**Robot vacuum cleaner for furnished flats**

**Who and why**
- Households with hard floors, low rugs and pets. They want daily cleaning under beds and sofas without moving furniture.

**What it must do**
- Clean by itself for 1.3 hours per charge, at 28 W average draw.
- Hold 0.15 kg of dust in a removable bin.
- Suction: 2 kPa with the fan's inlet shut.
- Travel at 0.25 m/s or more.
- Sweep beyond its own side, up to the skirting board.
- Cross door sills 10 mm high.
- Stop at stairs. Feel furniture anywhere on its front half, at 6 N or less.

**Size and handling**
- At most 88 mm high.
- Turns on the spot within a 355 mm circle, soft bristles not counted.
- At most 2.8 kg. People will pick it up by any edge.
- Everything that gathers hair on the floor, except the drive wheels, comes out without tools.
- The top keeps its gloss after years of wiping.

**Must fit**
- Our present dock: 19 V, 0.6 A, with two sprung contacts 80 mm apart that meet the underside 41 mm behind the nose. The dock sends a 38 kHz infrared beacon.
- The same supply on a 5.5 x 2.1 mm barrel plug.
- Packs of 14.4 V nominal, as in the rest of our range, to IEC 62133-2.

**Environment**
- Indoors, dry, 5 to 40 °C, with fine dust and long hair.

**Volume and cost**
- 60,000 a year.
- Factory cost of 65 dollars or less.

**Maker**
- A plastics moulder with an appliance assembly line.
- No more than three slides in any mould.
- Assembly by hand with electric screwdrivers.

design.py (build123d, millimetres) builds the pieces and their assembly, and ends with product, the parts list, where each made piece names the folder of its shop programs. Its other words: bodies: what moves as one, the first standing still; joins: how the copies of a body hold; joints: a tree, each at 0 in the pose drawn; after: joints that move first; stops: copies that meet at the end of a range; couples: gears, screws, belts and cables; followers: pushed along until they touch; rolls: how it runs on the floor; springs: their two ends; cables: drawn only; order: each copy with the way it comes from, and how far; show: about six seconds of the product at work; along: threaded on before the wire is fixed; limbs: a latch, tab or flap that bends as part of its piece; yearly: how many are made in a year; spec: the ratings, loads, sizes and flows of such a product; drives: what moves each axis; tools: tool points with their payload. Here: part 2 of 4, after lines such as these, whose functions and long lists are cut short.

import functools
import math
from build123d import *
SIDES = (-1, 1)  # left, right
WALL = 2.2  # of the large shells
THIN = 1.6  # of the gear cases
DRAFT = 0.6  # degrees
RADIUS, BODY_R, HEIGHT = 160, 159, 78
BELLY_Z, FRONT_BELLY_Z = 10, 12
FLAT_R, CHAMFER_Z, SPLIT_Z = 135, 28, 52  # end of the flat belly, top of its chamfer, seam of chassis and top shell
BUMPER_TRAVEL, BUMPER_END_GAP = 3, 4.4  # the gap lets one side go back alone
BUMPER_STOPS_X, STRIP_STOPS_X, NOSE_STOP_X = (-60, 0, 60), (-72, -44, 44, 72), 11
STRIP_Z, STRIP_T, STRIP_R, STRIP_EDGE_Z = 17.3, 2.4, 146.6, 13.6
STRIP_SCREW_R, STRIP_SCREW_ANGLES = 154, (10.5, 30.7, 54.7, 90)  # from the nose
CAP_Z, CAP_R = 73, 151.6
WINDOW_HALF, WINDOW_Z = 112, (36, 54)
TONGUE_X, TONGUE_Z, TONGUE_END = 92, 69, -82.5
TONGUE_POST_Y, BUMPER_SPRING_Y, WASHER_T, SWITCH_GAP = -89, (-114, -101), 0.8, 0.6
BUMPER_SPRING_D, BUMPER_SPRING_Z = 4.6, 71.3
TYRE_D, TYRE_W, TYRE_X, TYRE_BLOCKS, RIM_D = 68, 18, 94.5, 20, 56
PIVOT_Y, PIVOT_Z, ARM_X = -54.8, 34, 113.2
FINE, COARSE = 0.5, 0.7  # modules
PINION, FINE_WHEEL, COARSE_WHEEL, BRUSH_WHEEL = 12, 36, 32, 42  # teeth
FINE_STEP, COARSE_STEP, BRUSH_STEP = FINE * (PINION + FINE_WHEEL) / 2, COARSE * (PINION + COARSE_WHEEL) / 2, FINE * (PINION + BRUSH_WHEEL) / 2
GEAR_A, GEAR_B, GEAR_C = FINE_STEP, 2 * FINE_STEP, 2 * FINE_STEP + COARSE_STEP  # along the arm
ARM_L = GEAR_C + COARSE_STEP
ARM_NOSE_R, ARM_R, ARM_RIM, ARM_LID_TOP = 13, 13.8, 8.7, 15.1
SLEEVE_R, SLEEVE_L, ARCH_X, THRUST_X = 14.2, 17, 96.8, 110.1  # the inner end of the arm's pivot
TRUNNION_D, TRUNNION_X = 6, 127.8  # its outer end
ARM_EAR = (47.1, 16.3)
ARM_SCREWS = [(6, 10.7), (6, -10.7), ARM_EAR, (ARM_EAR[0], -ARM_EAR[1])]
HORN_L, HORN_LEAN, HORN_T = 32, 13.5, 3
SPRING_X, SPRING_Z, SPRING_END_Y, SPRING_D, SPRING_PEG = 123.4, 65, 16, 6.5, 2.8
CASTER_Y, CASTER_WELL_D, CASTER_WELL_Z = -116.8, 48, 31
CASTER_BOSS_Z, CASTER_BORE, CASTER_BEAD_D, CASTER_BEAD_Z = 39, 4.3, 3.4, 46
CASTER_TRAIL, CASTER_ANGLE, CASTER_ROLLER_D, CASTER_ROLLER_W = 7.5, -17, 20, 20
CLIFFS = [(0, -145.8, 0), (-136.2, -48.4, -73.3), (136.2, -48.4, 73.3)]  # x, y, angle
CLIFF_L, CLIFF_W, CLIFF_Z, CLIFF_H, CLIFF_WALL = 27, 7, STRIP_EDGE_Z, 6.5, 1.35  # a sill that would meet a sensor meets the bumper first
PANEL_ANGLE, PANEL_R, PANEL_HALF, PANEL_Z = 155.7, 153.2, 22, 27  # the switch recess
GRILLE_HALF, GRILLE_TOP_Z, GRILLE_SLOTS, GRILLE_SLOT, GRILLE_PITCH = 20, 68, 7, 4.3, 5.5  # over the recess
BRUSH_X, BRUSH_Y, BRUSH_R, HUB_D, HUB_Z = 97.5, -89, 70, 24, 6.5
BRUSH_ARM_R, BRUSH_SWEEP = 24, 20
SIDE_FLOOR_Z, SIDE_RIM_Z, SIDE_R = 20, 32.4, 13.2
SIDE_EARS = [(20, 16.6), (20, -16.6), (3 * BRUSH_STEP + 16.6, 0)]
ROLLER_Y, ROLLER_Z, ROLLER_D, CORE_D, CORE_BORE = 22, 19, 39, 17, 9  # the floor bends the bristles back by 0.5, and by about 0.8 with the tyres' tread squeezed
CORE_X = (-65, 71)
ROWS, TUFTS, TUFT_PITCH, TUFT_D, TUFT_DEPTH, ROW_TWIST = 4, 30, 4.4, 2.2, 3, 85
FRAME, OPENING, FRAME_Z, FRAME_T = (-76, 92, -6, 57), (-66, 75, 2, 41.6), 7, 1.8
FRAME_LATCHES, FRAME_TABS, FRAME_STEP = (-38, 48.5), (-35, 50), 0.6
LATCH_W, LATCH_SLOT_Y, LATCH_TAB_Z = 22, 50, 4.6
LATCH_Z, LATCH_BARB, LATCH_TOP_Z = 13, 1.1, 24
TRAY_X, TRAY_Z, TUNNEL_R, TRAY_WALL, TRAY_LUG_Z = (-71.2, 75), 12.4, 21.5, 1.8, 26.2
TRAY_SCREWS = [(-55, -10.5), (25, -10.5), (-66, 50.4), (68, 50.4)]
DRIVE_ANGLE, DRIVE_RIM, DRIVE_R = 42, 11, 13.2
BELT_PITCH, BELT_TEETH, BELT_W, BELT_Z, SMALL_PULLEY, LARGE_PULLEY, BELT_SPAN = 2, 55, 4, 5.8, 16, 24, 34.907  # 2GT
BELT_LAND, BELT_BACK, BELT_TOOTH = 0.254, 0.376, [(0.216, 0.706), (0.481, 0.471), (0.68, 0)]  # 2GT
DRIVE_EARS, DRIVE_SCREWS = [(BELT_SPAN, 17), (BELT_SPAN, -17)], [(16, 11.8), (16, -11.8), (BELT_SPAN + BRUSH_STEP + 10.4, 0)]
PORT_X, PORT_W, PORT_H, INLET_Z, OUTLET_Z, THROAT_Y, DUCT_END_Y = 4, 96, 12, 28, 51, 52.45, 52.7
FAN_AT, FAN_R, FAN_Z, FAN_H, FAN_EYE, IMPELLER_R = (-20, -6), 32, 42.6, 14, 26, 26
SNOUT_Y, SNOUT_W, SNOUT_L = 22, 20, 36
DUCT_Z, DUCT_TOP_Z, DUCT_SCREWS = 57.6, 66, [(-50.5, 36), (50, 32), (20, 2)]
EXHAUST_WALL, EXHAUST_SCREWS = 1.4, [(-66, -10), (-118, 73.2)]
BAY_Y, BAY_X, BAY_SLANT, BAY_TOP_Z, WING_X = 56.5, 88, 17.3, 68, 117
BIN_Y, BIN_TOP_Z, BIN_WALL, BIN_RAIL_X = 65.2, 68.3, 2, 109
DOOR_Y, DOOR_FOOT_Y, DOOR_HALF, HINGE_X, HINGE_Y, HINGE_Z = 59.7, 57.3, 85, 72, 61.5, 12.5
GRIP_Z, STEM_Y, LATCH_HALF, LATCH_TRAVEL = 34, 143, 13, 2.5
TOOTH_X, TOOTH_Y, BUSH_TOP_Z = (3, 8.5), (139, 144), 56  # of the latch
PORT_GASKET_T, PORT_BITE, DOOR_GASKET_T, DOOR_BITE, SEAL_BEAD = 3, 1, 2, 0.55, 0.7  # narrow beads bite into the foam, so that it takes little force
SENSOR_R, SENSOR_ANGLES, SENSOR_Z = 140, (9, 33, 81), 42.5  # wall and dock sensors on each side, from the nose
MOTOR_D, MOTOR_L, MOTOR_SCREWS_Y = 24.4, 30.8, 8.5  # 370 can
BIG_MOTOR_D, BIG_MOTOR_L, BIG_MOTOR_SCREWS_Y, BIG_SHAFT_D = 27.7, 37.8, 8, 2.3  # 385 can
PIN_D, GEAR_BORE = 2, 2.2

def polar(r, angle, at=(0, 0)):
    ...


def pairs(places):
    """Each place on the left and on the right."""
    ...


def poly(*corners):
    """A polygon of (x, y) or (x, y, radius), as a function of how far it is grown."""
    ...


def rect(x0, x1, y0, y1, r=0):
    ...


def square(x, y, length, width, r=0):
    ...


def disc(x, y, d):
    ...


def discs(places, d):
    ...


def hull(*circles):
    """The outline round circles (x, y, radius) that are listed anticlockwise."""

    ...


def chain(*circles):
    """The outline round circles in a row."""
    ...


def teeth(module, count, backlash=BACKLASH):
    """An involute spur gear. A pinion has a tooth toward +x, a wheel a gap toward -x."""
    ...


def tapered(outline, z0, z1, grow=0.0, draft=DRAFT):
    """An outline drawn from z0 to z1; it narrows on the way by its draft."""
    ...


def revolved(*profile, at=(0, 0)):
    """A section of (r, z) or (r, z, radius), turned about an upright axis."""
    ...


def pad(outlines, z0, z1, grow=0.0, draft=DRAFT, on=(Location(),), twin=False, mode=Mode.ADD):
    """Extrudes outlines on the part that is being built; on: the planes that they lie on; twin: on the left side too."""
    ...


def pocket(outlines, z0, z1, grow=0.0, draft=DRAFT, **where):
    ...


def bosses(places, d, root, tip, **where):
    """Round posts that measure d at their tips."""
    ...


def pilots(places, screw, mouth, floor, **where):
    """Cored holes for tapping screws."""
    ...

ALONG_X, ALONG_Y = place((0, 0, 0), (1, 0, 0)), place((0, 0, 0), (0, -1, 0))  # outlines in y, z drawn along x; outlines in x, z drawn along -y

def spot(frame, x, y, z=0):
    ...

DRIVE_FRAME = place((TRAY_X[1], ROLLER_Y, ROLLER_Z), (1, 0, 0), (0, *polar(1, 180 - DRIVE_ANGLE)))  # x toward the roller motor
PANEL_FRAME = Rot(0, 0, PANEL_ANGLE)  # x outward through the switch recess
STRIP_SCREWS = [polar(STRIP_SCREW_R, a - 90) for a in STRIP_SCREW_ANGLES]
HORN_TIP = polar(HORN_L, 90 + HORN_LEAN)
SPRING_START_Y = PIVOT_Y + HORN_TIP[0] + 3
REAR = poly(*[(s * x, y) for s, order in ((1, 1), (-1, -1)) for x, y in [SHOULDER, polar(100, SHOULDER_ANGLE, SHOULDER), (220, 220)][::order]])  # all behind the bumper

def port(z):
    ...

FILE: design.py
def bumper_ring(inner, outer):
    """The bumper's wall, from inner to outer of its skin."""
    foot = STRIP_Z + STRIP_T
    return revolved((RADIUS - 0.6 + inner, foot), (RADIUS - 0.6 + outer, foot), (RADIUS + outer, CAP_Z), (RADIUS + inner, CAP_Z))


def bumper_end():
    return tapered(REAR, 90, 5, BUMPER_END_GAP)


WINDOW = rect(-WINDOW_HALF, WINDOW_HALF, *WINDOW_Z, 5)
SIDE_PORT = square(polar(RADIUS, SENSOR_ANGLES[2] - 90)[1] - BUMPER_TRAVEL / 2, SENSOR_Z, 24, 7, 3)  # the side sensors look out here


def make_bumper():
    foot, places = STRIP_Z + STRIP_T, pairs(STRIP_SCREWS)
    with BuildPart() as bumper:
        add(bumper_ring(-WALL, 0))
        pad(poly((STRIP_SCREW_R - 2.4, -2.4, 2.3), (RADIUS - 1.5, -2.4), (RADIUS - 1.5, 2.4), (STRIP_SCREW_R - 2.4, 2.4, 2.3)), foot, foot + 7, on=[Rot(0, 0, s * a - 90) for s in SIDES for a in STRIP_SCREW_ANGLES])
        pad(rect(NOSE_STOP_X - 0.8, NOSE_STOP_X + 0.8, 1.8 - RADIUS, CLIFFS[0][1] - CLIFF_W / 2 - CLIFF_WALL - BUMPER_TRAVEL), foot, foot + 7, twin=True)  # they bottom on the cliff sensor's housing
        pilots(places, 2.2, foot, foot + 6)
        add(bumper_end(), mode=Mode.SUBTRACT)
        pocket(WINDOW, RADIUS + 5, 100, 0.6, on=[ALONG_Y])
        pocket(SIDE_PORT, RADIUS + 5, RADIUS - 12, on=[ALONG_X], twin=True)
    return bumper.part


def make_bumper_window():
    """Infrared-clear; its flange is bonded inside the bumper. z points forward."""
    with BuildPart() as window:
        add((bumper_ring(-WALL - 0.5, -0.1) & tapered(WINDOW, 100, RADIUS + 5, -0.25).moved(ALONG_Y)).moved(ALONG_Y.inverse()))
        add((bumper_ring(-WALL - 1.1, -WALL) & tapered(WINDOW, 100, RADIUS + 5, 2.6).moved(ALONG_Y)).moved(ALONG_Y.inverse()))
    return window.part


def make_bumper_cap():
    """The bumper's top edge, welded on ultrasonically, with the two slotted tongues that guide it. The slots are wider outboard, so that it swings about the far post in a slanting hit."""
    top, half = TONGUE_Z + 2, 5.8
    with BuildPart() as cap:
        add(revolved((RADIUS - WALL - 0.05, CAP_Z - 1.5), (RADIUS - WALL - 0.05, CAP_Z), (RADIUS, CAP_Z), (RADIUS - 0.1, HEIGHT, 4.5), (CAP_R, HEIGHT), (CAP_R, HEIGHT - 2), (RADIUS - WALL - 1.1, HEIGHT - 2, 1), (RADIUS - WALL - 1.05, CAP_Z - 1.5)))
        add(bumper_end(), mode=Mode.SUBTRACT)
        tongue = tapered(rect(TONGUE_X - half, TONGUE_X + half, -140, TONGUE_END), HEIGHT - 1, TONGUE_Z) & revolved((0, TONGUE_Z), (CAP_R + 2, TONGUE_Z), (CAP_R + 2.1, HEIGHT - 1), (CAP_R, HEIGHT - 1), (CAP_R - 0.1, top), (0, top))
        add([tongue, tongue.mirror(Plane.YZ)])
        pad([square(TONGUE_X, BUMPER_SPRING_Y[0] - 0.9, 7, 1.8), square(TONGUE_X, TONGUE_END - 0.88, 2 * half - 0.4, 1.6)], top, top + 2.8, draft=0, twin=True)
        pocket([rect(TONGUE_X - 2.6, TONGUE_X + 2.6, BUMPER_SPRING_Y[0], BUMPER_SPRING_Y[1] + 3), rect(TONGUE_X - 2.5, TONGUE_X + 3.1, TONGUE_POST_Y - 2.9 - BUMPER_TRAVEL, TONGUE_POST_Y + 2.3, 1)], TONGUE_Z, top, draft=0, twin=True)
        pad(square(TONGUE_X, BUMPER_SPRING_Y[0] + 1, 2.4, 3), BUMPER_SPRING_Z - 1, BUMPER_SPRING_Z + 1, draft=0, twin=True)
    return cap.part


@functools.cache
def make_right_bumper_strip():
    top = STRIP_Z + STRIP_T
    with BuildPart() as strip:
        add(revolved((STRIP_R, STRIP_Z), (RADIUS - 4.6, STRIP_Z, 3), (RADIUS - 2.6, STRIP_EDGE_Z, 0.8), (RADIUS - 0.7, STRIP_EDGE_Z, 1), (RADIUS - 0.6, top), (STRIP_R, top)))
        pad(rect(0.1, 200, -200, 60), 0, 30, draft=0, mode=Mode.INTERSECT)
        add(bumper_end(), mode=Mode.SUBTRACT)
        # Notches round the cliff sensors and the side brush's gear case
        for angle, half, depth in ((0, 16.5, 154.1), (71.4, 18.5, 153.8), (51.5, 6, 150), (44.5, 12, 148.8), (59, 8, 148.2)):
            pocket(poly((140, -half - 9), (depth, -half, 3), (depth, half, 3), (140, half + 9)), 0, 30, draft=0, on=[Rot(0, 0, angle - 90)])
        pocket(discs(STRIP_SCREWS, 4.6), STRIP_EDGE_Z, STRIP_Z + 1.2, draft=0)
        pocket(discs(STRIP_SCREWS, 2.5), STRIP_Z, top, draft=0)
    return strip.part


def make_left_bumper_strip():
    with BuildPart() as strip:
        add(make_right_bumper_strip())
        mirror(about=Plane.YZ, mode=Mode.REPLACE)
    return strip.part


# ---------------------------------------------------------------- wheel modules

ARM = chain((0, 0, ARM_NOSE_R), (GEAR_C, 0, ARM_R), (ARM_L, 0, ARM_R))
BLISTER = chain((GEAR_B, 0, 7.4), (GEAR_C, 0, ARM_R - 0.1), (ARM_L, 0, ARM_R - 0.1))
ARM_EARS = [hull((ARM_EAR[0], s * (ARM_EAR[1] - 3), 2.8), (ARM_EAR[0], s * ARM_EAR[1], 2.8)) for s in SIDES]
ARM_PINS = [(GEAR_A, 0), (GEAR_B, 0), (GEAR_C, 0)]
AXLE_D, AXLE_HEX, AXLE_COLLAR_R, AXLE_END_D, AXLE_STUB_D = 5, 6.5, 3.5, 4.5, 3


def hexagon(flats):
    return poly(*[polar(flats / math.sqrt(3), 60 * k) for k in range(6)])


def motor_holes(y=MOTOR_SCREWS_Y, boss=6.6, x=0):
    """The face of a can motor: its boss and two M2.5 screws."""
    return [disc(x, 0, boss), disc(x, y, 2.8), disc(x, -y, 2.8)]


def make_arm_case():
    """The inner half of a gear arm. The sleeve round the motor is the inner end of the arm's pivot."""
    with BuildPart() as case:
        pad([ARM, *ARM_EARS], 0, ARM_RIM)
        for z in (THIN, -SLEEVE_L):
            pad(disc(0, 0, 2 * SLEEVE_R), 0, z)
        pad(disc(ARM_L, 0, 14.4), 0, -4.4)
        pocket(ARM, ARM_RIM, THIN, -THIN)
        pocket(disc(0, 0, MOTOR_D + 0.7), -SLEEVE_L, 0)
        bosses(ARM_SCREWS[:2], 4.4, THIN, ARM_RIM)
        pad(discs([(GEAR_A, 0), (GEAR_C, 0)], 4.4), THIN, 1.85, draft=0)
        pad(disc(GEAR_B, 0, 4.4), THIN, 5.15)
        pocket(disc(ARM_L, 0, 10.97), THIN, -3.4, draft=0)  # bearing 685
        pocket(disc(ARM_L, 0, 11.5), THIN, -1, draft=5)
        pocket(disc(ARM_L, 0, 8.6), -3, -5, draft=0)
        pocket(motor_holes(), 0, THIN, draft=0)
        pocket(discs([(GEAR_A, 0), (GEAR_C, 0)], PIN_D + 0.02), 2, 0.6, draft=0)
        pocket(disc(GEAR_B, 0, PIN_D + 0.1), 5.15, 0.6)
        pilots(ARM_SCREWS, 2.2, ARM_RIM, 2)
    return case.part


@functools.cache
def make_right_arm_lid():
    """The outer half, with the horn on which the spring hooks, and beside it the trunnion that takes the spring's pull."""
    top, (x, y) = ARM_RIM + THIN, HORN_TIP
    with BuildPart() as lid:
        pad([ARM, *ARM_EARS], ARM_RIM, top, -0.09, draft=0)
        pad(BLISTER, top, ARM_LID_TOP)
        pad(hull((*polar(12, 90 + HORN_LEAN), 5), (x, y, 3)), ARM_RIM, ARM_RIM + HORN_T, draft=0)
        pad(square(x + 3, SPRING_Z - PIVOT_Z, 4, 3, 0.5), ARM_RIM + 0.3, ARM_RIM + HORN_T - 0.3, draft=0)
        pad(disc(0, 0, TRUNNION_D + 2.4), top, top + 1.9, draft=0)  # thrust shoulder
        pad(disc(0, 0, TRUNNION_D), top + 1.9, TRUNNION_X - ARM_X, draft=0)
        pocket(disc(0, 0, TRUNNION_D - 3), ARM_RIM, TRUNNION_X - ARM_X - 1.5)
        pad(disc(GEAR_A, 0, 4.6), top, top + 1.3, draft=0)
        pad(discs(ARM_PINS[1:] + [(ARM_L, 0)], 5.4), ARM_LID_TOP, ARM_LID_TOP + 0.7, draft=0)
        pocket(BLISTER, ARM_RIM, ARM_LID_TOP - THIN, -1.5)
        bosses([(ARM_L, 0)], 6, ARM_LID_TOP - 1, ARM_RIM - 0.2)
        pad(discs(ARM_PINS[1:], 4.4), ARM_LID_TOP - 1, ARM_LID_TOP - THIN - 0.25, draft=0)
        pocket(disc(GEAR_A, 0, PIN_D + 0.02), ARM_RIM, 10.65, draft=0)
        pocket(discs(ARM_PINS[1:], PIN_D + 0.02), 13, 14.65, draft=0)
        pocket(disc(ARM_L, 0, AXLE_STUB_D + 0.3), ARM_RIM - 0.2, 14.4)
        pocket(discs(ARM_SCREWS, 2.5) + [disc(x, y, 2)], ARM_RIM, ARM_RIM + HORN_T, draft=0)
    return lid.part


def make_left_arm_lid():
    with BuildPart() as lid:
        add(make_right_arm_lid())
        mirror(about=Plane.XZ, mode=Mode.REPLACE)
    return lid.part


def cluster(wheel, wheel_z, pinion, pinion_z):
    """A wheel and a pinion in one, bored for a pin; each is (module, teeth) and (z0, z1)."""
    with BuildPart() as gear:
        pad(teeth(*wheel), *wheel_z, draft=0)
        pad(teeth(*pinion), *pinion_z, draft=0)
        if abs(wheel_z[1] - wheel_z[0]) > 3.2:  # a wide wheel is cored down to a web
            add(revolved((5.6, wheel_z[1]), (wheel[0] * wheel[1] / 2 - 3, wheel_z[1]), (wheel[0] * wheel[1] / 2 - 3.1, wheel_z[0] + 2), (5.7, wheel_z[0] + 2)), mode=Mode.SUBTRACT)
        low, high = min(*wheel_z, *pinion_z), max(*wheel_z, *pinion_z)
        for z in (low, high):
            pocket(disc(0, 0, GEAR_BORE + 0.1), z, (low + high) / 2)
    return gear.part


def make_first_gear():
    return cluster((FINE, FINE_WHEEL), (2, 5), (FINE, PINION), (5, 8.55))


def make_second_gear():
    return cluster((FINE, FINE_WHEEL), (5.3, 8.3), (COARSE, PINION), (8.3, 13.1))


def make_third_gear():
    return cluster((COARSE, COARSE_WHEEL), (8.6, 13.1), (COARSE, PINION), (2, 8.6))


def make_axle_gear():
    with BuildPart() as gear:
        pad(teeth(COARSE, COARSE_WHEEL), 2, 8.3, draft=0)
        pad(disc(0, 0, 6.8), 2, THIN, draft=0)
        for face, web in ((2, 4.1), (8.3, 6.2)):
            add(revolved((5.5, face), (8.2, face), (8.1, web), (5.6, web)), mode=Mode.SUBTRACT)
        pocket(hexagon(AXLE_HEX), 8.3, 5.3, draft=0)
        pocket(disc(0, 0, AXLE_D + 0.15), THIN, 5.3)
    return gear.part


AXLE_PROFILE = [(0, -15), (AXLE_END_D / 2 - 0.4, -15), (AXLE_END_D / 2, -14.4), (AXLE_END_D / 2, -4.6), (AXLE_D / 2 + 0.004, -4), (AXLE_D / 2 + 0.004, 5.3), (AXLE_COLLAR_R, 5.3), (AXLE_COLLAR_R, 8.3), (AXLE_STUB_D / 2, 8.3), (AXLE_STUB_D / 2, 12.7), (AXLE_STUB_D / 2 - 0.3, 13), (0, 13)]


def make_wheel_axle():
    """Knurled for the hub, with a hexagon for its gear."""
    with BuildPart() as axle:
        add(revolved(*AXLE_PROFILE))
        pad(hexagon(AXLE_HEX), -15, 13, draft=0, mode=Mode.INTERSECT)
    return axle.part


PINION_W, PINION_BACKLASH = 3.5, 0.1


def pinion(bore):
    """Reamed to the motor's shaft, whose knurl bites into the bore."""
    with BuildPart() as gear:
        pad(teeth(FINE, PINION, PINION_BACKLASH), 0, PINION_W, draft=0)
        pocket(disc(0, 0, bore), 0, PINION_W, draft=0)
    return gear.part


def make_motor_pinion():
    return pinion(PIN_D)


def make_roller_pinion():
    return pinion(BIG_SHAFT_D)


HUB_BORE, HUB_TOP, HUB_DEPTH, TYRE_STRETCH = 4.45, 14, 10.6, 0.975
TYRE_GROWTH = 0.75  # of the tread's radius, when the tyre is stretched on its rim
SPOKES, RIM_KEY = [Rot(0, 0, 60 * k) for k in range(6)], rect(RIM_D / 2 - 1.5, RIM_D / 2 + 0.9, -1.2, 1.2)


def make_wheel_hub(drilled=True):
    """Closed toward the robot's middle, and keyed for the tyre; z points outward."""
    width, r = TYRE_W - 0.6, RIM_D / 2
    with BuildPart() as hub:
        add(revolved((0, 0.9), (r - 3, 0.9), (r - 2.8, 0), (r + 1.2, 0), (r + 1.2, 1.2), (r + 0.15, 1.2), (r - 0.15, width), (r - 1.8, width), (r - 2.1, 2.9), (4.5, 2.9), (4.3, HUB_TOP), (0, HUB_TOP)))
        pad(rect(4, r - 1.5, -0.65, 0.65), 2.5, 9, on=SPOKES)
        pad(RIM_KEY, 1, width, on=SPOKES)
        pocket(disc(0, 0, HUB_BORE if drilled else HUB_BORE - 0.4), HUB_TOP, HUB_TOP - HUB_DEPTH, draft=0 if drilled else DRAFT)
    return hub.part


def make_tyre():
    """Bars run straight across, so that a sill's edge drops between two of them. It is drawn as moulded, and has its full diameter once it is stretched on."""
    crown, pitch = TYRE_D / 2 - TYRE_GROWTH, 360 / TYRE_BLOCKS
    base = crown - 2.6

    def tread(grow=0.0):
        edges = []
        for k in range(TYRE_BLOCKS):
            a = pitch * k
            block = [polar(base, a - 0.3 * pitch), *(polar(crown, a + f * pitch) for f in (-0.27, 0, 0.27)), *(polar(base, a + f * pitch) for f in (0.3, 0.5, 0.7))]
            edges += [Edge.make_line(*block[:2]), Edge.make_three_point_arc(*block[1:4]), Edge.make_line(*block[3:5]), Edge.make_three_point_arc(*block[4:])]
        return Wire(edges)

    with BuildPart() as tyre:
        pad(tread, 0, TYRE_W, draft=0)
        pocket(disc(0, 0, RIM_D * TYRE_STRETCH), 0, TYRE_W)
        pocket(RIM_KEY, 1, TYRE_W, on=SPOKES)
        pocket(disc(0, 0, (RIM_D + 2.4) * TYRE_STRETCH), 0, 1.2, draft=0)
    return tyre.part


def coil(d, wire, length):
    with BuildPart() as spring:
        with BuildSketch():
            Circle(d / 2)
            Circle(d / 2 - wire, mode=Mode.SUBTRACT)
        extrude(amount=length)
    return spring.part


def make_wheel_spring():
    return coil(SPRING_D, 0.8, SPRING_END_Y - SPRING_START_Y)


def make_bumper_spring():
    return coil(BUMPER_SPRING_D, 0.35, BUMPER_SPRING_Y[1] - BUMPER_SPRING_Y[0])


def make_latch_spring():
    return coil(9, 0.6, BIN_TOP_Z + BIN_WALL - BUSH_TOP_Z)


# ---------------------------------------------------------------- caster

STEM_D, STEM_FOOT, DOME_ROOF, DOME_RIM = 4, 23.4, 21.4, 24
COLLAR_R, COLLAR_Z, STEM_TOP = 3.5, (CASTER_WELL_Z - 1.2, CASTER_WELL_Z), CASTER_BEAD_Z + 3
STEM_GROOVE_D, STEM_GROOVE_Z = CASTER_BEAD_D - 0.15, (CASTER_BEAD_Z - 1, CASTER_BEAD_Z + 0.9)
STEM_PROFILE = [(0, STEM_FOOT), (STEM_D / 2 - 0.4, STEM_FOOT), (STEM_D / 2, STEM_FOOT + 0.6), (STEM_D / 2, COLLAR_Z[0]), (COLLAR_R, COLLAR_Z[0]), (COLLAR_R, COLLAR_Z[1]), (STEM_D / 2, COLLAR_Z[1]), (STEM_D / 2, STEM_TOP - 1), (STEM_D / 2 - 0.5, STEM_TOP), (0, STEM_TOP)]
CASTER_PIN_L = 26
CASTER_SEAT_L = CASTER_PIN_L + 0.8  # between the blind ends of the pin's seats
CASTER_NOTCH = square(0, -CASTER_TRAIL, CASTER_SEAT_L, PIN_D - 0.15)  # the pin clicks in through it, and is prised out with the roller


def make_caster_dome():
    r, rim = CASTER_WELL_D / 2 - 0.9, DOME_RIM
    fork = square(0, -CASTER_TRAIL, CASTER_ROLLER_W + 1, CASTER_ROLLER_D + 2, 5)
    outside = revolved((0, 4.6), (12, 4.6, 10), (r - 0.3, 13, 9), (r, rim), (0, rim))
    under_skin = revolved((0, 5), (12, 5, 10), (r - 0.7, 13, 9), (r - 0.4, rim), (0, rim))
    with BuildPart() as dome:
        add(outside)
        add(revolved((0, 6.4), (11.4, 6.4, 8.2), (r - 2.1, 13.9, 7.2), (r - 1.8, rim), (0, rim)), mode=Mode.SUBTRACT)
        add(tapered(fork, 2, DOME_ROOF + 1.8, 1.9) & under_skin)
        add(tapered(square(0, -CASTER_TRAIL, CASTER_SEAT_L, PIN_D), 2, CASTER_ROLLER_D / 2 + 2.6, 1.6) & under_skin)  # the seats' end walls keep the pin in
        bosses([(0, 0)], 8, DOME_ROOF + 1, COLLAR_Z[0])
        pocket(fork, 2, DOME_ROOF)
        pocket(disc(0, 0, STEM_D - 0.08), CASTER_WELL_Z, STEM_FOOT - 0.4, draft=0)
        pocket(disc(-CASTER_TRAIL, CASTER_ROLLER_D / 2, PIN_D + 0.05), -CASTER_SEAT_L / 2, CASTER_SEAT_L / 2, draft=0, on=[ALONG_X])
        pocket(CASTER_NOTCH, CASTER_ROLLER_D / 2, 2, draft=-DRAFT)  # narrowest at the seat
    return dome.part


def make_caster_roller():
    """A barrel, cored from both ends."""
    r, half = CASTER_ROLLER_D / 2, CASTER_ROLLER_W / 2
    with BuildPart() as roller:
        with BuildSketch(Plane.XZ):
            with BuildLine():
                ThreePointArc((r - 3, -half), (r, 0), (r - 3, half))
                Polyline((r - 3, half), (r - 4.7, half), (r - 4.9, 1), (2.9, 1), (2.7, half), (GEAR_BORE / 2 + 0.1, half), (GEAR_BORE / 2, 0), (GEAR_BORE / 2 + 0.1, -half), (2.7, -half), (2.9, -1), (r - 4.9, -1), (r - 4.7, -half), (r - 3, -half))
            make_face()
        revolve(axis=Axis.Z)
    return roller.part


def make_caster_stem():
    """Pressed into the dome up to its collar, which carries the robot's nose."""
    with BuildPart() as stem:
        add(revolved(*STEM_PROFILE))
        add(revolved(*[(r, z) for r, heights in ((STEM_GROOVE_D / 2, STEM_GROOVE_Z), (STEM_D, STEM_GROOVE_Z[::-1])) for z in heights]), mode=Mode.SUBTRACT)
    return stem.part


# ---------------------------------------------------------------- side brushes

SIDE_CASE = hull((0, 0, SIDE_R), (3 * BRUSH_STEP, 0, SIDE_R))
SIDE_LUGS = [hull((x, y, 3), (min(x, 3 * BRUSH_STEP + 13.6), y * 0.82, 3)) for x, y in SIDE_EARS]
SHAFT_D, SHAFT_SQUARE, SHAFT_SHOULDER_Z, BUSH_Z = 6, 4.4, 15.2, 17
SQUARE_END_Z, BEAD_Z, BEAD, FINGER_W = HUB_Z + 0.8, 13.6, 0.45, 2.2


def make_side_gear_case():
    floor = SIDE_FLOOR_Z + 1.8
    with BuildPart() as case:
        pad(SIDE_CASE, SIDE_RIM_Z, SIDE_FLOOR_Z)
        pad(SIDE_LUGS, SIDE_RIM_Z, SIDE_RIM_Z - THIN, draft=0)
        pocket(SIDE_CASE, SIDE_RIM_Z, floor, -THIN)
        pad(disc(0, 0, 10), floor + 0.25, BUSH_Z)
        pad(disc(BRUSH_STEP, 0, 4.4), floor, floor + 0.1, draft=0)
        bosses([(2 * BRUSH_STEP, 0)], 4.4, floor, 25.3)
        pocket(disc(0, 0, SHAFT_D + 0.35), floor + 0.25, BUSH_Z)
        pocket(disc(BRUSH_STEP, 0, PIN_D + 0.02), floor + 1, 20.95, draft=0)
        pocket(disc(2 * BRUSH_STEP, 0, PIN_D + 0.1), 25.3, 20.95)
        pocket(discs(SIDE_EARS, 2.9), SIDE_RIM_Z, SIDE_RIM_Z - THIN, draft=0)
    return case.part


def make_side_gear_lid():
    top = SIDE_RIM_Z + THIN
    with BuildPart() as lid:
        pad([SIDE_CASE, *SIDE_LUGS], SIDE_RIM_Z, top, draft=0)
        bosses([(0, 0)], 4.4, SIDE_RIM_Z, 25.35)
        bosses([(0, 0)], 2.7, 25.35, 21.5)
        bosses([(BRUSH_STEP, 0)], 4.4, SIDE_RIM_Z, 28.75)
        pad(disc(2 * BRUSH_STEP, 0, 4.4), SIDE_RIM_Z, 32.15, draft=0)
        pocket(disc(0, 0, 2.2), top, 27)
        pocket(disc(BRUSH_STEP, 0, PIN_D + 0.1), 28.75, 33.05)
        pocket(disc(2 * BRUSH_STEP, 0, PIN_D + 0.02), 32, 33.05, draft=0)
        pocket(discs(SIDE_EARS, 2.9) + motor_holes(x=3 * BRUSH_STEP), SIDE_RIM_Z, top, draft=0)
    return lid.part


def make_side_gear():
    return cluster((FINE, BRUSH_WHEEL), (3.55, 6.55), (FINE, PINION), (0, 3.55))


def make_brush_shaft():
    """The last wheel, with the grooved square on which the brush clicks; its tip shows in the hub."""
    flats = square(0, 0, SHAFT_SQUARE, SHAFT_SQUARE, 0.7)
    with BuildPart() as shaft:
        pad(teeth(FINE, BRUSH_WHEEL), 22.2, 25.2, draft=0)
        pad(disc(0, 0, SHAFT_D + 0.1), 22.2, SHAFT_SHOULDER_Z)
        pad(flats, SHAFT_SHOULDER_Z, SQUARE_END_Z + 0.2, -0.05)
        pocket(disc(0, 0, SHAFT_D + 1), BEAD_Z - 0.5, BEAD_Z + 0.9, draft=0)
        pad(flats, BEAD_Z - 0.5, BEAD_Z + 0.9, -BEAD - 0.05, draft=0)
        pad(disc(0, 0, SHAFT_SQUARE - 0.3), SQUARE_END_Z + 0.2, HUB_Z - 0.2, draft=0)
        pocket(disc(0, 0, 3.05), 25.2, SHAFT_SHOULDER_Z + 1)
    return shaft.part


TUFT_ROOT_D, TUFT_ROOT_L = 3.4, 7
BRUSH_ARMS = [Rot(0, 0, 120 * k) * ALONG_X for k in range(3)]
BRUSH_KEYS = [polar(7.6, 120 * k + 60) for k in range(3)]  # the rubber runs through the hub's floor here


def make_brush_hub():
    """Two cheeks drive it, and two fingers hold it on the shaft; it is pulled off by hand."""
    floor, flat = HUB_Z + 2, SHAFT_SQUARE / 2
    with BuildPart() as hub:
        pad(disc(0, 0, HUB_D), HUB_Z, BUSH_Z - 0.5)
        pocket(disc(0, 0, HUB_D - 3.6), BUSH_Z, floor)
        pad(disc(0, 0, 9.6), HUB_Z + 1, SHAFT_SHOULDER_Z)
        pocket(square(0, 0, 11, FINGER_W + 2), SHAFT_SHOULDER_Z, floor)
        pocket(square(0, 0, SHAFT_SQUARE, SHAFT_SQUARE), SHAFT_SHOULDER_Z, SQUARE_END_Z)
        finger = poly((flat, floor), (flat + 1.1, floor), (flat + 1, BEAD_Z + 0.8), (flat, BEAD_Z + 0.8), (flat - BEAD, BEAD_Z), (flat, BEAD_Z - 0.5))
        pad(finger, -FINGER_W / 2, FINGER_W / 2, draft=0, on=[ALONG_Y], twin=True)
        pocket(disc(0, 0, 5), HUB_Z, SQUARE_END_Z, draft=0)
        pocket(discs(BRUSH_KEYS, 3.6), floor, HUB_Z, draft=15)
    return hub.part


def tuft_root():
    return tapered(disc(0, HUB_Z, TUFT_ROOT_D), BRUSH_ARM_R - TUFT_ROOT_L, BRUSH_ARM_R + 2.7, draft=0)


def make_brush_arms():
    """Soft rubber, moulded over the hub's face and the roots of the three tufts; an arm folds when it meets a sill."""
    with BuildPart() as arms:
        pad(square(0, HUB_Z, 6, 5.6, 1.6), 9, BRUSH_ARM_R, draft=0, on=BRUSH_ARMS)
        pocket(disc(0, 0, HUB_D), HUB_Z, BUSH_Z)
        pad(disc(0, 0, HUB_D), HUB_Z, HUB_Z - 1, draft=0)
        pad(discs(BRUSH_KEYS, 3.6), HUB_Z + 2, HUB_Z, draft=15)
        pocket(disc(0, 0, 5), HUB_Z - 1, HUB_Z, draft=0)
        add([tuft_root().moved(arm) for arm in BRUSH_ARMS], mode=Mode.SUBTRACT)
    return arms.part


def make_felt_washer():
    with BuildPart() as washer:
        pad(disc(0, 0, 12.4), 0, 2, draft=0)
        pocket(disc(0, 0, SHAFT_D + 0.2), 0, 2, draft=0)
    return washer.part


def side_tuft(side):
    """A bundle of bristles that sweeps back and spreads on the floor, drawn as strands"""
    knee = Vector(BRUSH_ARM_R + 1.5, 0, HUB_Z)
    with BuildPart() as tuft:
        add(tuft_root().moved(ALONG_X))
        for k in range(-3, 4):
            start, tip = knee + Vector(0, 0.3 * k, 0.45 * (k % 2) - 0.2), Vector(*polar(BRUSH_R - k % 3, side * BRUSH_SWEEP + 1.15 * k), 0.7 + 1.2 * (k % 2))
            add(Solid.make_cone(0.75, 0.6, (tip - start).length, Plane(start, z_dir=tip - start)))
    return tuft.part


def make_left_tuft():
    return side_tuft(-1)


def make_right_tuft():
    return side_tuft(1)


# ---------------------------------------------------------------- roller, its tray and its drive

TRAY_TOP = ROLLER_Z + TUNNEL_R + TRAY_WALL
CAP_SIZE, DRIVE_SQUARE, SOCKET_PLAY, SQUARE_LEAD = 11, 7, 0.45, 8  # the lead-in in degrees lets the roller be tipped out
PULLEY_BEARING = (12, 18, 4)  # 6701
DRIVE_GEAR_X, DRIVE_MOTOR_X = BELT_SPAN, BELT_SPAN + BRUSH_STEP
DRIVE_CASE = chain((0, 0, 10.6), (DRIVE_GEAR_X, 0, DRIVE_R), (DRIVE_MOTOR_X, 0, DRIVE_R))

def tunnel(grow, x0, x1):
    """The roller's housing from x0 to x1, grow outside its inner face."""
    lean, top = (0.3, 0) if not grow else (0, 0.1), ROLLER_Z + TUNNEL_R
    low = TRAY_Z - 5 if not grow else TRAY_LUG_Z
    section = poly((ROLLER_Y - TUNNEL_R - grow - lean[0], low), (ROLLER_Y + TUNNEL_R + grow + lean[0], low), (ROLLER_Y + TUNNEL_R + grow - 0.1 - lean[1], top + grow, 14 + grow), (ROLLER_Y - TUNNEL_R - grow + 0.1 + lean[1], top + grow, 14 + grow))
    return tapered(section, x0 - 1, x1 + 1, draft=0).moved(ALONG_X) & tapered(rect(x0, x1, -20, 70), low, 60)


def throat():
    return tapered(port(INLET_Z), -THROAT_Y - 20, -ROLLER_Y - 2, 0.21).moved(ALONG_Y)


def make_roller_tray():
    x0, x1 = TRAY_X
    ears = [spot(DRIVE_FRAME, *ear)[1:] for ear in DRIVE_EARS]
    with BuildPart() as tray:
        add(tunnel(TRAY_WALL, x0, x1))
        pad(rect(x0, x1, ROLLER_Y - TUNNEL_R - TRAY_WALL, ROLLER_Y + TUNNEL_R + TRAY_WALL), TRAY_LUG_Z, TRAY_Z)
        pad(rect(x1 - 2, x1 - 0.15, ROLLER_Y - 12, ROLLER_Y + 12), TRAY_Z, FRAME_Z + FRAME_T + 0.4, draft=0)
        pad(square(PORT_X, (ROLLER_Y + THROAT_Y) / 2, PORT_W + 2 * TRAY_WALL + 0.4, THROAT_Y - ROLLER_Y + 0.2), TRAY_LUG_Z, TRAY_TOP)
        pad([hull((x, y, 3.4), (x, y + math.copysign(11 if y < 0 else 6.5, ROLLER_Y - y), 3.4)) for x, y in TRAY_SCREWS], TRAY_LUG_Z, TRAY_LUG_Z + 2, draft=0)
        bosses(DUCT_SCREWS, 5.4, TRAY_LUG_Z + 1, DUCT_TOP_Z - THIN)
        # Posts for the drive
        for y, z in ears:
            pad(rect(x1 - 8, x1, y - 2.6, y + 2.6 if z > TRAY_TOP else 0), TRAY_LUG_Z, z + 2.8)
        add(tunnel(0, x0 + 1.9, x1 - 2), mode=Mode.SUBTRACT)
        add(throat(), mode=Mode.SUBTRACT)
        pocket(square(x0, ROLLER_Y, 8, CAP_SIZE + 0.4), TRAY_Z - 1, ROLLER_Z + CAP_SIZE / 2 + 0.05)
        pocket(disc(ROLLER_Y, ROLLER_Z, PULLEY_BEARING[0] + 3), x1 - 2.5, x1 + 1, draft=0, on=[ALONG_X])
        pilots(ears, 2.6, x1, x1 - 7, on=[ALONG_X])
        pilots(DUCT_SCREWS, 2.6, DUCT_TOP_Z - THIN, DUCT_TOP_Z - 12)
        pocket(discs(TRAY_SCREWS, 2.9), TRAY_LUG_Z, TRAY_LUG_Z + 2, draft=0)
    return tray.part


def make_drive_case():
    _, outside, width = PULLEY_BEARING
    with BuildPart() as case:
        pad([DRIVE_CASE, *discs(DRIVE_SCREWS[:2], 4.8)], 0, DRIVE_RIM)
        pad([hull((x, y, 3.2), (x, y * 0.75, 3.2)) for x, y in DRIVE_EARS], 0, THIN, draft=0)
        pocket(DRIVE_CASE, DRIVE_RIM, THIN, -1.45)
        bosses(DRIVE_SCREWS, 4.4, THIN, DRIVE_RIM)
        pad(disc(0, 0, outside + 2.4), THIN, width + 1)
        pad(disc(DRIVE_GEAR_X, 0, 5), THIN, 2.2, draft=0)
        pocket(disc(0, 0, outside - 0.04), 0, width, draft=0)
        pocket(disc(0, 0, outside + 0.4), 0, 1.2, draft=11)
        pocket(disc(0, 0, outside - 2.2), width, width + 1, draft=0)
        pocket(motor_holes(BIG_MOTOR_SCREWS_Y, 10.1, DRIVE_MOTOR_X) + discs(DRIVE_EARS, 2.9), 0, THIN, draft=0)
        pocket(disc(DRIVE_GEAR_X, 0, PIN_D + 0.02), 2.2, 0.6, draft=0)
        pilots(DRIVE_SCREWS, 2.2, DRIVE_RIM, 3)
    return case.part


def make_drive_lid():
    top = DRIVE_RIM + THIN
    with BuildPart() as lid:
        pad([DRIVE_CASE, *discs(DRIVE_SCREWS[:2], 4.8)], DRIVE_RIM, top, -0.1, draft=0)
        pad(disc(DRIVE_GEAR_X, 0, 5), top, top + 1, draft=0)
        pad(disc(0, 0, 10.4), top, DRIVE_RIM + 3.9, draft=0)
        pocket(disc(0, 0, 6.98), DRIVE_RIM, DRIVE_RIM + 3, draft=0)  # bearing 683
        pocket(disc(0, 0, 7.4), DRIVE_RIM, DRIVE_RIM + 0.5, draft=25)
        pocket(disc(0, 0, 5.4), DRIVE_RIM + 3, DRIVE_RIM + 3.9, draft=0)
        pocket(disc(DRIVE_GEAR_X, 0, PIN_D + 0.02), DRIVE_RIM, 12.65, draft=0)
        pocket(discs(DRIVE_SCREWS, 2.5), DRIVE_RIM, top, draft=0)
    return lid.part


def pitch_radius(count):
    return count * BELT_PITCH / (2 * math.pi)


BELT_LEAN = math.asin((pitch_radius(LARGE_PULLEY) - pitch_radius(SMALL_PULLEY)) / BELT_SPAN)


def on_belt(s, h):
    """The point that lies s along the belt, clockwise from the top of the large pulley, and h outside its pitch line."""
    r1, r2, a = pitch_radius(LARGE_PULLEY), pitch_radius(SMALL_PULLEY), BELT_LEAN
    run, wrap = BELT_SPAN * math.cos(a), r2 * (math.pi - 2 * a)
    if s < run:
        return (r1 + h) * math.sin(a) + s * math.cos(a), (r1 + h) * math.cos(a) - s * math.sin(a)
    if s < run + wrap:
        return polar(r2 + h, math.degrees(math.pi / 2 - a - (s - run) / r2), (BELT_SPAN, 0))
    if s < 2 * run + wrap:
        return BELT_SPAN + (r2 + h) * math.sin(a) - (s - run - wrap) * math.cos(a), -(r2 + h) * math.cos(a) - (s - run - wrap) * math.sin(a)
    return polar(r1 + h, math.degrees(a - math.pi / 2 - (s - 2 * run - wrap) / r1))


def grooves(count, centre, tooth):
    """A 2GT pulley, with a groove where that tooth of the belt lies."""
    r, (x, y) = pitch_radius(count), on_belt((tooth + 0.5) * BELT_PITCH, 0)
    half = [(u + 0.05, -BELT_LAND - depth - 0.03) for u, depth in BELT_TOOTH]
    return poly(*[polar(r + h, math.degrees(math.atan2(y, x - centre) + (k * BELT_PITCH + u) / r)) for k in range(count) for u, h in [(-u, h) for u, h in half[::-1]] + half])


def make_belt():
    half = [(u, -BELT_LAND - depth) for u, depth in BELT_TOOTH]
    with BuildPart() as belt:
        pad(hull((0, 0, pitch_radius(LARGE_PULLEY) + BELT_BACK), (BELT_SPAN, 0, pitch_radius(SMALL_PULLEY) + BELT_BACK)), 0, BELT_W, draft=0)
        pocket(poly(*[on_belt((k + 0.5) * BELT_PITCH + u, h) for k in range(BELT_TEETH) for u, h in [(-u, h) for u, h in half[::-1]] + half]), 0, BELT_W, draft=0)
    return belt.part


def make_pulley_gear():
    with BuildPart() as gear:
        pad(teeth(FINE, BRUSH_WHEEL), 2.35, 5.35, draft=0)
        pad(disc(0, 0, 12.4), 5.35, BELT_Z - 0.15, draft=0)  # the belt's inner flange
        pad(grooves(SMALL_PULLEY, BELT_SPAN, 21), BELT_Z - 0.15, DRIVE_RIM - 0.15, draft=0)
        for z in (2.35, DRIVE_RIM - 0.15):
            pocket(disc(0, 0, GEAR_BORE + 0.1), z, 6.6)
    return gear.part


FLANGE_Z, SOCKET_MOUTH_Z = BELT_Z + BELT_W + 0.15, CORE_X[1] + 1.55 - TRAY_X[1]


def make_roller_pulley():
    """It runs in a bearing on each side of the belt; its hub is the socket for the roller's square."""
    (bore, _, width), socket = PULLEY_BEARING, square(0, 0, DRIVE_SQUARE + SOCKET_PLAY, DRIVE_SQUARE + SOCKET_PLAY, 1.1)
    with BuildPart() as pulley:
        pad(grooves(LARGE_PULLEY, 0, 48), FLANGE_Z, BELT_Z - 0.5, 0.02)
        pad(disc(0, 0, 17.4), FLANGE_Z, FLANGE_Z + 0.8, draft=0)  # the belt's outer flange
        add(revolved((0, SOCKET_MOUTH_Z), (bore / 2 - 0.15, SOCKET_MOUTH_Z), (bore / 2 + 0.015, 1.1), (bore / 2 + 0.015, width), (bore / 2 + 0.45, width), (bore / 2 + 0.6, BELT_Z), (0, BELT_Z)))
        add(revolved((0, FLANGE_Z), (2.1, FLANGE_Z), (2.1, DRIVE_RIM), (1.51, DRIVE_RIM), (1.51, DRIVE_RIM + 2.8), (1.2, DRIVE_RIM + 3.3), (0, DRIVE_RIM + 3.3)))
        pocket(socket, SOCKET_MOUTH_Z + 1.8, FLANGE_Z - 1.4)
        pocket(socket, SOCKET_MOUTH_Z + 1.8, SOCKET_MOUTH_Z, draft=-SQUARE_LEAD)
    return pulley.part


def row_turn(k):
    """Tuft k of a row: where it stands along the roller, and how far round. The rows are shallow V's."""
    f = (k - (TUFTS - 1) / 2) / ((TUFTS - 1) / 2)
    return sum(CORE_X) / 2 + TUFT_PITCH * (k - (TUFTS - 1) / 2), 135 + ROW_TWIST * abs(f) ** 1.5


TUFT_PLACES = [Pos(x, 0, 0) * Rot(a + 360 * row / ROWS, 0, 0) * Pos(0, 0, CORE_D / 2) for row in range(ROWS) for x, a in map(row_turn, range(TUFTS))]


PLUG_KEY, KEY_PLANE = square(0, 0, CORE_D + 2, 2.6), ALONG_X * Rot(0, 0, -DRIVE_ANGLE)


def make_roller_core(drilled=True):
    """A tube along x, drilled for its tufts, and slotted for the drive plug's key."""
    with BuildPart() as core:
        pad(disc(0, 0, CORE_D), *CORE_X, draft=0, on=[ALONG_X])
        for end, way in zip(CORE_X, (1, -1)):
            pocket(disc(0, 0, CORE_BORE), end, sum(CORE_X) / 2 - way, on=[ALONG_X])
        pocket(PLUG_KEY, CORE_X[1], CORE_X[1] - 2, draft=0, on=[KEY_PLANE])
        if drilled:
            hole = revolved((0, 1), (TUFT_D / 2, 1), (TUFT_D / 2, -TUFT_DEPTH), (0, -TUFT_DEPTH - 0.3 * TUFT_D))
            add([hole.moved(at) for at in TUFT_PLACES], mode=Mode.SUBTRACT)
    return core.part


def make_roller_tuft():
    """Bristles, stapled into their hole, that fan out across the row, drawn as four strands"""
    fan, reach = 6.6, (ROLLER_D - CORE_D) / 2
    with BuildPart() as tuft:
        pad(disc(0, 0, TUFT_D + 0.06), 0.1 - TUFT_DEPTH, 0.1, draft=0)
        loft([Face(square(0, 0, TUFT_PITCH - 0.1, 3.2, 1.2)().moved(Pos(0, 0, 0.1))), Face(square(0, 0, TUFT_PITCH - 0.05, fan, 1.2)().moved(Pos(0, 0, reach)))], ruled=True)
        pocket([poly((0.8 * k, 1), (fan / 4 * k + 0.3, reach + 0.1), (fan / 4 * k - 0.3, reach + 0.1)) for k in (-1, 0, 1)], -TUFT_PITCH, TUFT_PITCH, draft=0, on=[ALONG_X])
        pad(disc(0, -CORE_D / 2, ROLLER_D), -TUFT_PITCH, TUFT_PITCH, draft=0, on=[ALONG_X], mode=Mode.INTERSECT)  # trimmed round on the finished roller
    return tuft.part


def roller_plug():
    pad(disc(0, 0, CORE_D + 3), 0, -1.2, draft=0)
    pad(disc(0, 0, CORE_BORE - 0.06), 0, 7)


def make_drive_plug():
    """Its square reaches 6 into the pulley, and is straight but for its tip."""
    flats = square(0, 0, DRIVE_SQUARE, DRIVE_SQUARE, 0.9)
    with BuildPart() as plug:
        roller_plug()
        pad(PLUG_KEY, 0, 1.9, -0.06, draft=0)
        pad(flats, -6.4, -1.2, draft=-DRAFT)
        pad(flats, -6.4, -7.6, draft=SQUARE_LEAD)
        pocket(disc(0, 0, 5.4), 7, 0.6)
        pocket(disc(0, 0, 3.4), 0.6, -5.8)
    return plug.part


def make_idler_plug():
    with BuildPart() as plug:
        roller_plug()
        pocket(disc(0, 0, 2.96), -1.2, 1.8, draft=0)
        pocket(disc(0, 0, 3.2), 7, 1.8)
    return plug.part


def make_roller_cap():
    """It holds a 683 bearing, and lies in the slot of the tray; its flange keeps the roller in the pulley."""
    with BuildPart() as cap:
        pad(disc(0, 0, 14), 0, 2.2, draft=0)
        pad(square(0, 0, CAP_SIZE, CAP_SIZE, 2), 2.2, 5.6)
        pocket(disc(0, 0, 6.98), 0, 3, draft=0)
        pocket(disc(0, 0, 5.4), 3, 4.6, draft=0)
    return cap.part


LIP_SECTION = [(44.4, 11), (42.8, 11), (42.8, 6.3), (39.2, 0.5), (39.9, 0), (44.4, 5.7)]  # it wipes the floor
LATCH_FACE = BAY_Y - WALL - 0.3


def make_roller_frame():
    (x0, x1, y0, y1), top, wall = FRAME, FRAME_Z + FRAME_T, TRAY_Z - 0.15
    with BuildPart() as frame:
        pad(poly((y0, top), (y0, top - 0.8), (y0 + 4, FRAME_Z), (y1 - 7, FRAME_Z), (y1, top - 0.9), (y1, top)), x0, x1, draft=0, on=[ALONG_X])
        pad(poly((y0 + 4, FRAME_Z), (OPENING[2], FRAME_Z - FRAME_STEP), (y1 - 9.5, FRAME_Z - FRAME_STEP), (y1, top - 1.3), (y1, top - 0.5), (y0 + 4, top - 0.5)), OPENING[0] - 1.2, OPENING[1] + 1.2, draft=0, on=[ALONG_X])  # the mouth stands proud of the side rails
        pad([rect(x0, x1 - 2.3, y0, y0 + THIN), *(rect(x, x + THIN, y0, y1 - 3.2) for x in (x0, x1 - 2.3 - THIN))], top, FRONT_BELLY_Z - 0.2, draft=1.5)
        pad([rect(OPENING[0], TRAY_X[1] - 2.4, OPENING[2] - THIN, OPENING[2]), rect(OPENING[0] - 1.4, TRAY_X[1] - 2.4, OPENING[3], OPENING[3] + 4.2)], top, wall)
        pad(square(TRAY_X[0] + 0.4, ROLLER_Y, 2.4, 8), top, ROLLER_Z - CAP_SIZE / 2 - 0.05)  # under the roller's cap
        pocket(square(TRAY_X[1] + 6.4, ROLLER_Y, 13, 11), top, top - 0.6, draft=0)  # under the drive
        pocket(rect(*OPENING), FRAME_Z - FRAME_STEP, top, draft=0)
        pocket(rect(OPENING[0], TRAY_X[1] - 3.8, LIP_SECTION[1][0], LIP_SECTION[0][0]), FRAME_Z - FRAME_STEP, LIP_SECTION[0][1], -0.12)  # it squeezes the lip
        for x in FRAME_TABS:
            pad(square(x, y0 + 0.9, 12, 1.8), top, FRONT_BELLY_Z + WALL + 1.7)
            pad(rect(x - 5.5, x + 5.5, y0 - 2, y0 + 1), FRONT_BELLY_Z + WALL + 0.2, FRONT_BELLY_Z + WALL + 1.7, draft=0)
        # Two U-shaped springs: a finger pushes the tab forward, which draws the barb out of the bay's wall, and pulls on the tab's ledges
        face, slot, half = LATCH_FACE, LATCH_SLOT_Y, LATCH_W / 2
        spring = poly((slot - 1.5, top - 0.5), (slot - 1.3, LATCH_TOP_Z, 2.5), (face - 0.15, LATCH_TOP_Z, 2.5), (face, top), (face - 0.05, LATCH_TAB_Z), (face - 1.35, LATCH_TAB_Z, 0.8),
                      (face - 1.55, LATCH_TOP_Z - 1.4, 1.1), (slot + 0.15, LATCH_TOP_Z - 1.4, 1.1), (slot, top - 0.5))
        for x in FRAME_LATCHES:
            pocket(rect(x - half - 2.5, x + half + 2.5, slot, y1 + 1), FRAME_Z - 1, top, draft=0)
            add(tapered(spring, x - half - 1, x + half + 1, draft=0).moved(ALONG_X) & tapered(square(x, slot, LATCH_W, 20), LATCH_TAB_Z, LATCH_TOP_Z + 1))
            pad([rect(x + s * 7, x + s * (half - 0.1), face - 0.5, face + 1.6) for s in SIDES], LATCH_TAB_Z, LATCH_TAB_Z + 1.2, draft=0)
            ramp = poly((slot - 5, FRAME_Z - 0.4), (slot - 0.6, LATCH_TAB_Z), (slot - 0.6, top - 1), (slot - 5, top - 1))
            pad(ramp, -0.7, 0.7, draft=0, on=[Pos(x + k, 0, 0) * ALONG_X for k in (-10, -3.3, 3.3, 10)])  # ribs that lift the tab over a narrow sill
            pad(poly((face - 0.5, LATCH_Z + 0.05), (face + LATCH_BARB, LATCH_Z + 0.05), (face + LATCH_BARB, LATCH_Z + 0.5), (face - 0.5, LATCH_Z + 3.4)), x - 6, x + 6, draft=0, on=[ALONG_X])
    return frame.part


def make_scraper_lip():
    with BuildPart() as lip:
        pad(poly(*LIP_SECTION), OPENING[0] + 0.1, TRAY_X[1] - 3.9, draft=0, on=[ALONG_X])
    return lip.part


# ---------------------------------------------------------------- fan and ducts

DUCT = poly((PORT_X - PORT_W / 2 - THIN, DUCT_END_Y), (PORT_X - PORT_W / 2 - THIN, 38, 20), (FAN_AT[0] - 16, FAN_AT[1] - 18, 14), (FAN_AT[0] + 10, FAN_AT[1] - 18, 20), (PORT_X + PORT_W / 2 + THIN, 45, 8), (PORT_X + PORT_W / 2 + THIN, DUCT_END_Y))
DUCT_LUGS = [hull((x, y, 3.4), (x + dx, y + dy, 3.4)) for (x, y), (dx, dy) in zip(DUCT_SCREWS, ((5, 0), (-5, 4.5), (-5, 4.5)))]


def over_duct_floor(t):
    """What lies t above the duct's underside, which drops behind the fan to the bin's outlet."""
    low, knee = OUTLET_Z - THIN + t, FAN_AT[1] + FAN_R + 2
    return tapered(poly((-60, DUCT_Z + t), (knee + t / 4, DUCT_Z + t), (knee + 18 + t / 4, low), (90, low), (90, 90), (-60, 90)), -80, 80, draft=0).moved(ALONG_X)


def duct_room():
    return (tapered(DUCT, DUCT_TOP_Z, 45, -THIN) + tapered(square(PORT_X, 70, PORT_W - 0.6, 42), DUCT_TOP_Z, 45)) & over_duct_floor(THIN)


def make_fan_duct():
    with BuildPart() as duct:
        pad(DUCT, DUCT_TOP_Z, 45)
        add(over_duct_floor(0), mode=Mode.INTERSECT)
        pad(DUCT_LUGS, DUCT_TOP_Z, DUCT_TOP_Z - THIN, draft=0)
        add(duct_room(), mode=Mode.SUBTRACT)
        pocket(disc(*FAN_AT, FAN_EYE), DUCT_Z, DUCT_Z + THIN, draft=0)
        pocket(discs(DUCT_SCREWS, 2.9), DUCT_TOP_Z, DUCT_TOP_Z - THIN, draft=0)
    return duct.part


def make_duct_lid():
    with BuildPart() as lid:
        pad([DUCT, *DUCT_LUGS], DUCT_TOP_Z, DUCT_TOP_Z + THIN, draft=0)
        pad(square(PORT_X, DUCT_END_Y - THIN / 2, PORT_W - 1.2, THIN), DUCT_TOP_Z, OUTLET_Z + PORT_H)
        pocket(discs(DUCT_SCREWS, 2.9), DUCT_TOP_Z, DUCT_TOP_Z + THIN, draft=0)
    return lid.part


EXHAUST_X, EXHAUST_MOUTH_R = FAN_AT[0] - SNOUT_L + 2.7, PANEL_R - 2.2
EXHAUST = poly((EXHAUST_X, 4), (-74, 4, 16), (-90.2, 21, 16), (-90.2, 37.2, 1), (-112, 37.2, 10), *(spot(PANEL_FRAME, EXHAUST_MOUTH_R, s * GRILLE_HALF)[:2] for s in SIDES[::-1]),
               (-105.5, 51.1, 4), (-74, 51.1, 18), (-58, 34, 10), (EXHAUST_X, 28))
EXHAUST_LUGS = [hull((x, y, 3.4), (x + dx, y + dy, 3.4)) for (x, y), (dx, dy) in zip(EXHAUST_SCREWS, ((0, 11.6), (-2, -1.6)))]
SNOUT_NOTCH = square(EXHAUST_X - 1, FAN_AT[1] + SNOUT_Y, 4, SNOUT_W - 1.7)


def over_exhaust_floor(t):
    """What lies t above the exhaust's underside, which rises over the rocker switch to the grille."""
    return tapered(poly((0, FAN_Z + t), (PANEL_R - 21 - t / 4, FAN_Z + t), (PANEL_R - 5.5 - t / 4, SPLIT_Z + 0.1 + t), (170, SPLIT_Z + 0.1 + t), (170, 90), (0, 90)), -90, 90, draft=0).moved(PANEL_FRAME * ALONG_Y)


def exhaust_room():
    mouth = tapered(square(EXHAUST_MOUTH_R, 0, 4, 2 * GRILLE_HALF - 5), GRILLE_TOP_Z, SPLIT_Z).moved(PANEL_FRAME)
    return (tapered(EXHAUST, GRILLE_TOP_Z, 40, -EXHAUST_WALL) + mouth) & over_exhaust_floor(EXHAUST_WALL)


def make_exhaust_duct():
    """An open channel from the fan's snout, behind the left wheel's hood, to the grille."""
    with BuildPart() as duct:
        pad(EXHAUST, GRILLE_TOP_Z, 40)
        add(over_exhaust_floor(0), mode=Mode.INTERSECT)
        pad(EXHAUST_LUGS, GRILLE_TOP_Z, GRILLE_TOP_Z - THIN, draft=0)
        add(exhaust_room(), mode=Mode.SUBTRACT)
        pocket(SNOUT_NOTCH, GRILLE_TOP_Z, FAN_Z + 1.1)
        pocket(discs(EXHAUST_SCREWS, 2.9), GRILLE_TOP_Z, GRILLE_TOP_Z - THIN, draft=0)
    return duct.part


def make_exhaust_lid():
    """Its tongue shuts the notch above the fan's snout."""
    with BuildPart() as lid:
        pad([EXHAUST, *EXHAUST_LUGS], GRILLE_TOP_Z, GRILLE_TOP_Z + EXHAUST_WALL, draft=0)
        pad(square(EXHAUST_X - 0.9, FAN_AT[1] + SNOUT_Y, 1.6, SNOUT_W - 2), GRILLE_TOP_Z, FAN_Z + FAN_H - 1.1)
        pocket(discs(EXHAUST_SCREWS, 2.9), GRILLE_TOP_Z, GRILLE_TOP_Z + EXHAUST_WALL, draft=0)
    return lid.part


def make_port_gasket():
    with BuildPart() as gasket:
        pad(square(0, 0, PORT_W, PORT_H, 3), 0, PORT_GASKET_T, 3.5, draft=0)
        pocket(square(0, 0, PORT_W, PORT_H, 3), 0, PORT_GASKET_T, draft=0)
    return gasket.part


def make_fan_gasket():
    with BuildPart() as gasket:
        pad(disc(0, 0, FAN_EYE + 7), 0, 1.5, draft=0)
        pocket(disc(0, 0, FAN_EYE), 0, 1.5, draft=0)
    return gasket.part


# ---------------------------------------------------------------- bin

BIN_X = BAY_X + (BIN_Y - BAY_Y) * math.tan(math.radians(BAY_SLANT)) - 0.35
BIN_FAR = polar(140, 90 - BAY_SLANT, (BIN_X, BIN_Y))
BIN = poly((-BIN_X, BIN_Y), (BIN_X, BIN_Y), BIN_FAR, (-BIN_FAR[0], BIN_FAR[1]))
GRIP = poly((-36, 132.5, 6), (0, 135.5), (36, 132.5, 6), (47, 156), (47, 170), (-47, 170), (-47, 156))
COLUMN = rect(-LATCH_HALF, LATCH_HALF, 126, 170)
BIN_MOUTH_Z, LUG_Z = 19.5, HINGE_Z + 3
BIN_OPENING = rect(-DOOR_HALF + 3, DOOR_HALF - 3, 30, BIN_Y + 5)
DIMPLES = [rect(s * (HINGE_X - 6.2), s * (HINGE_X + 6.2), 70.6, 85.6) for s in SIDES]
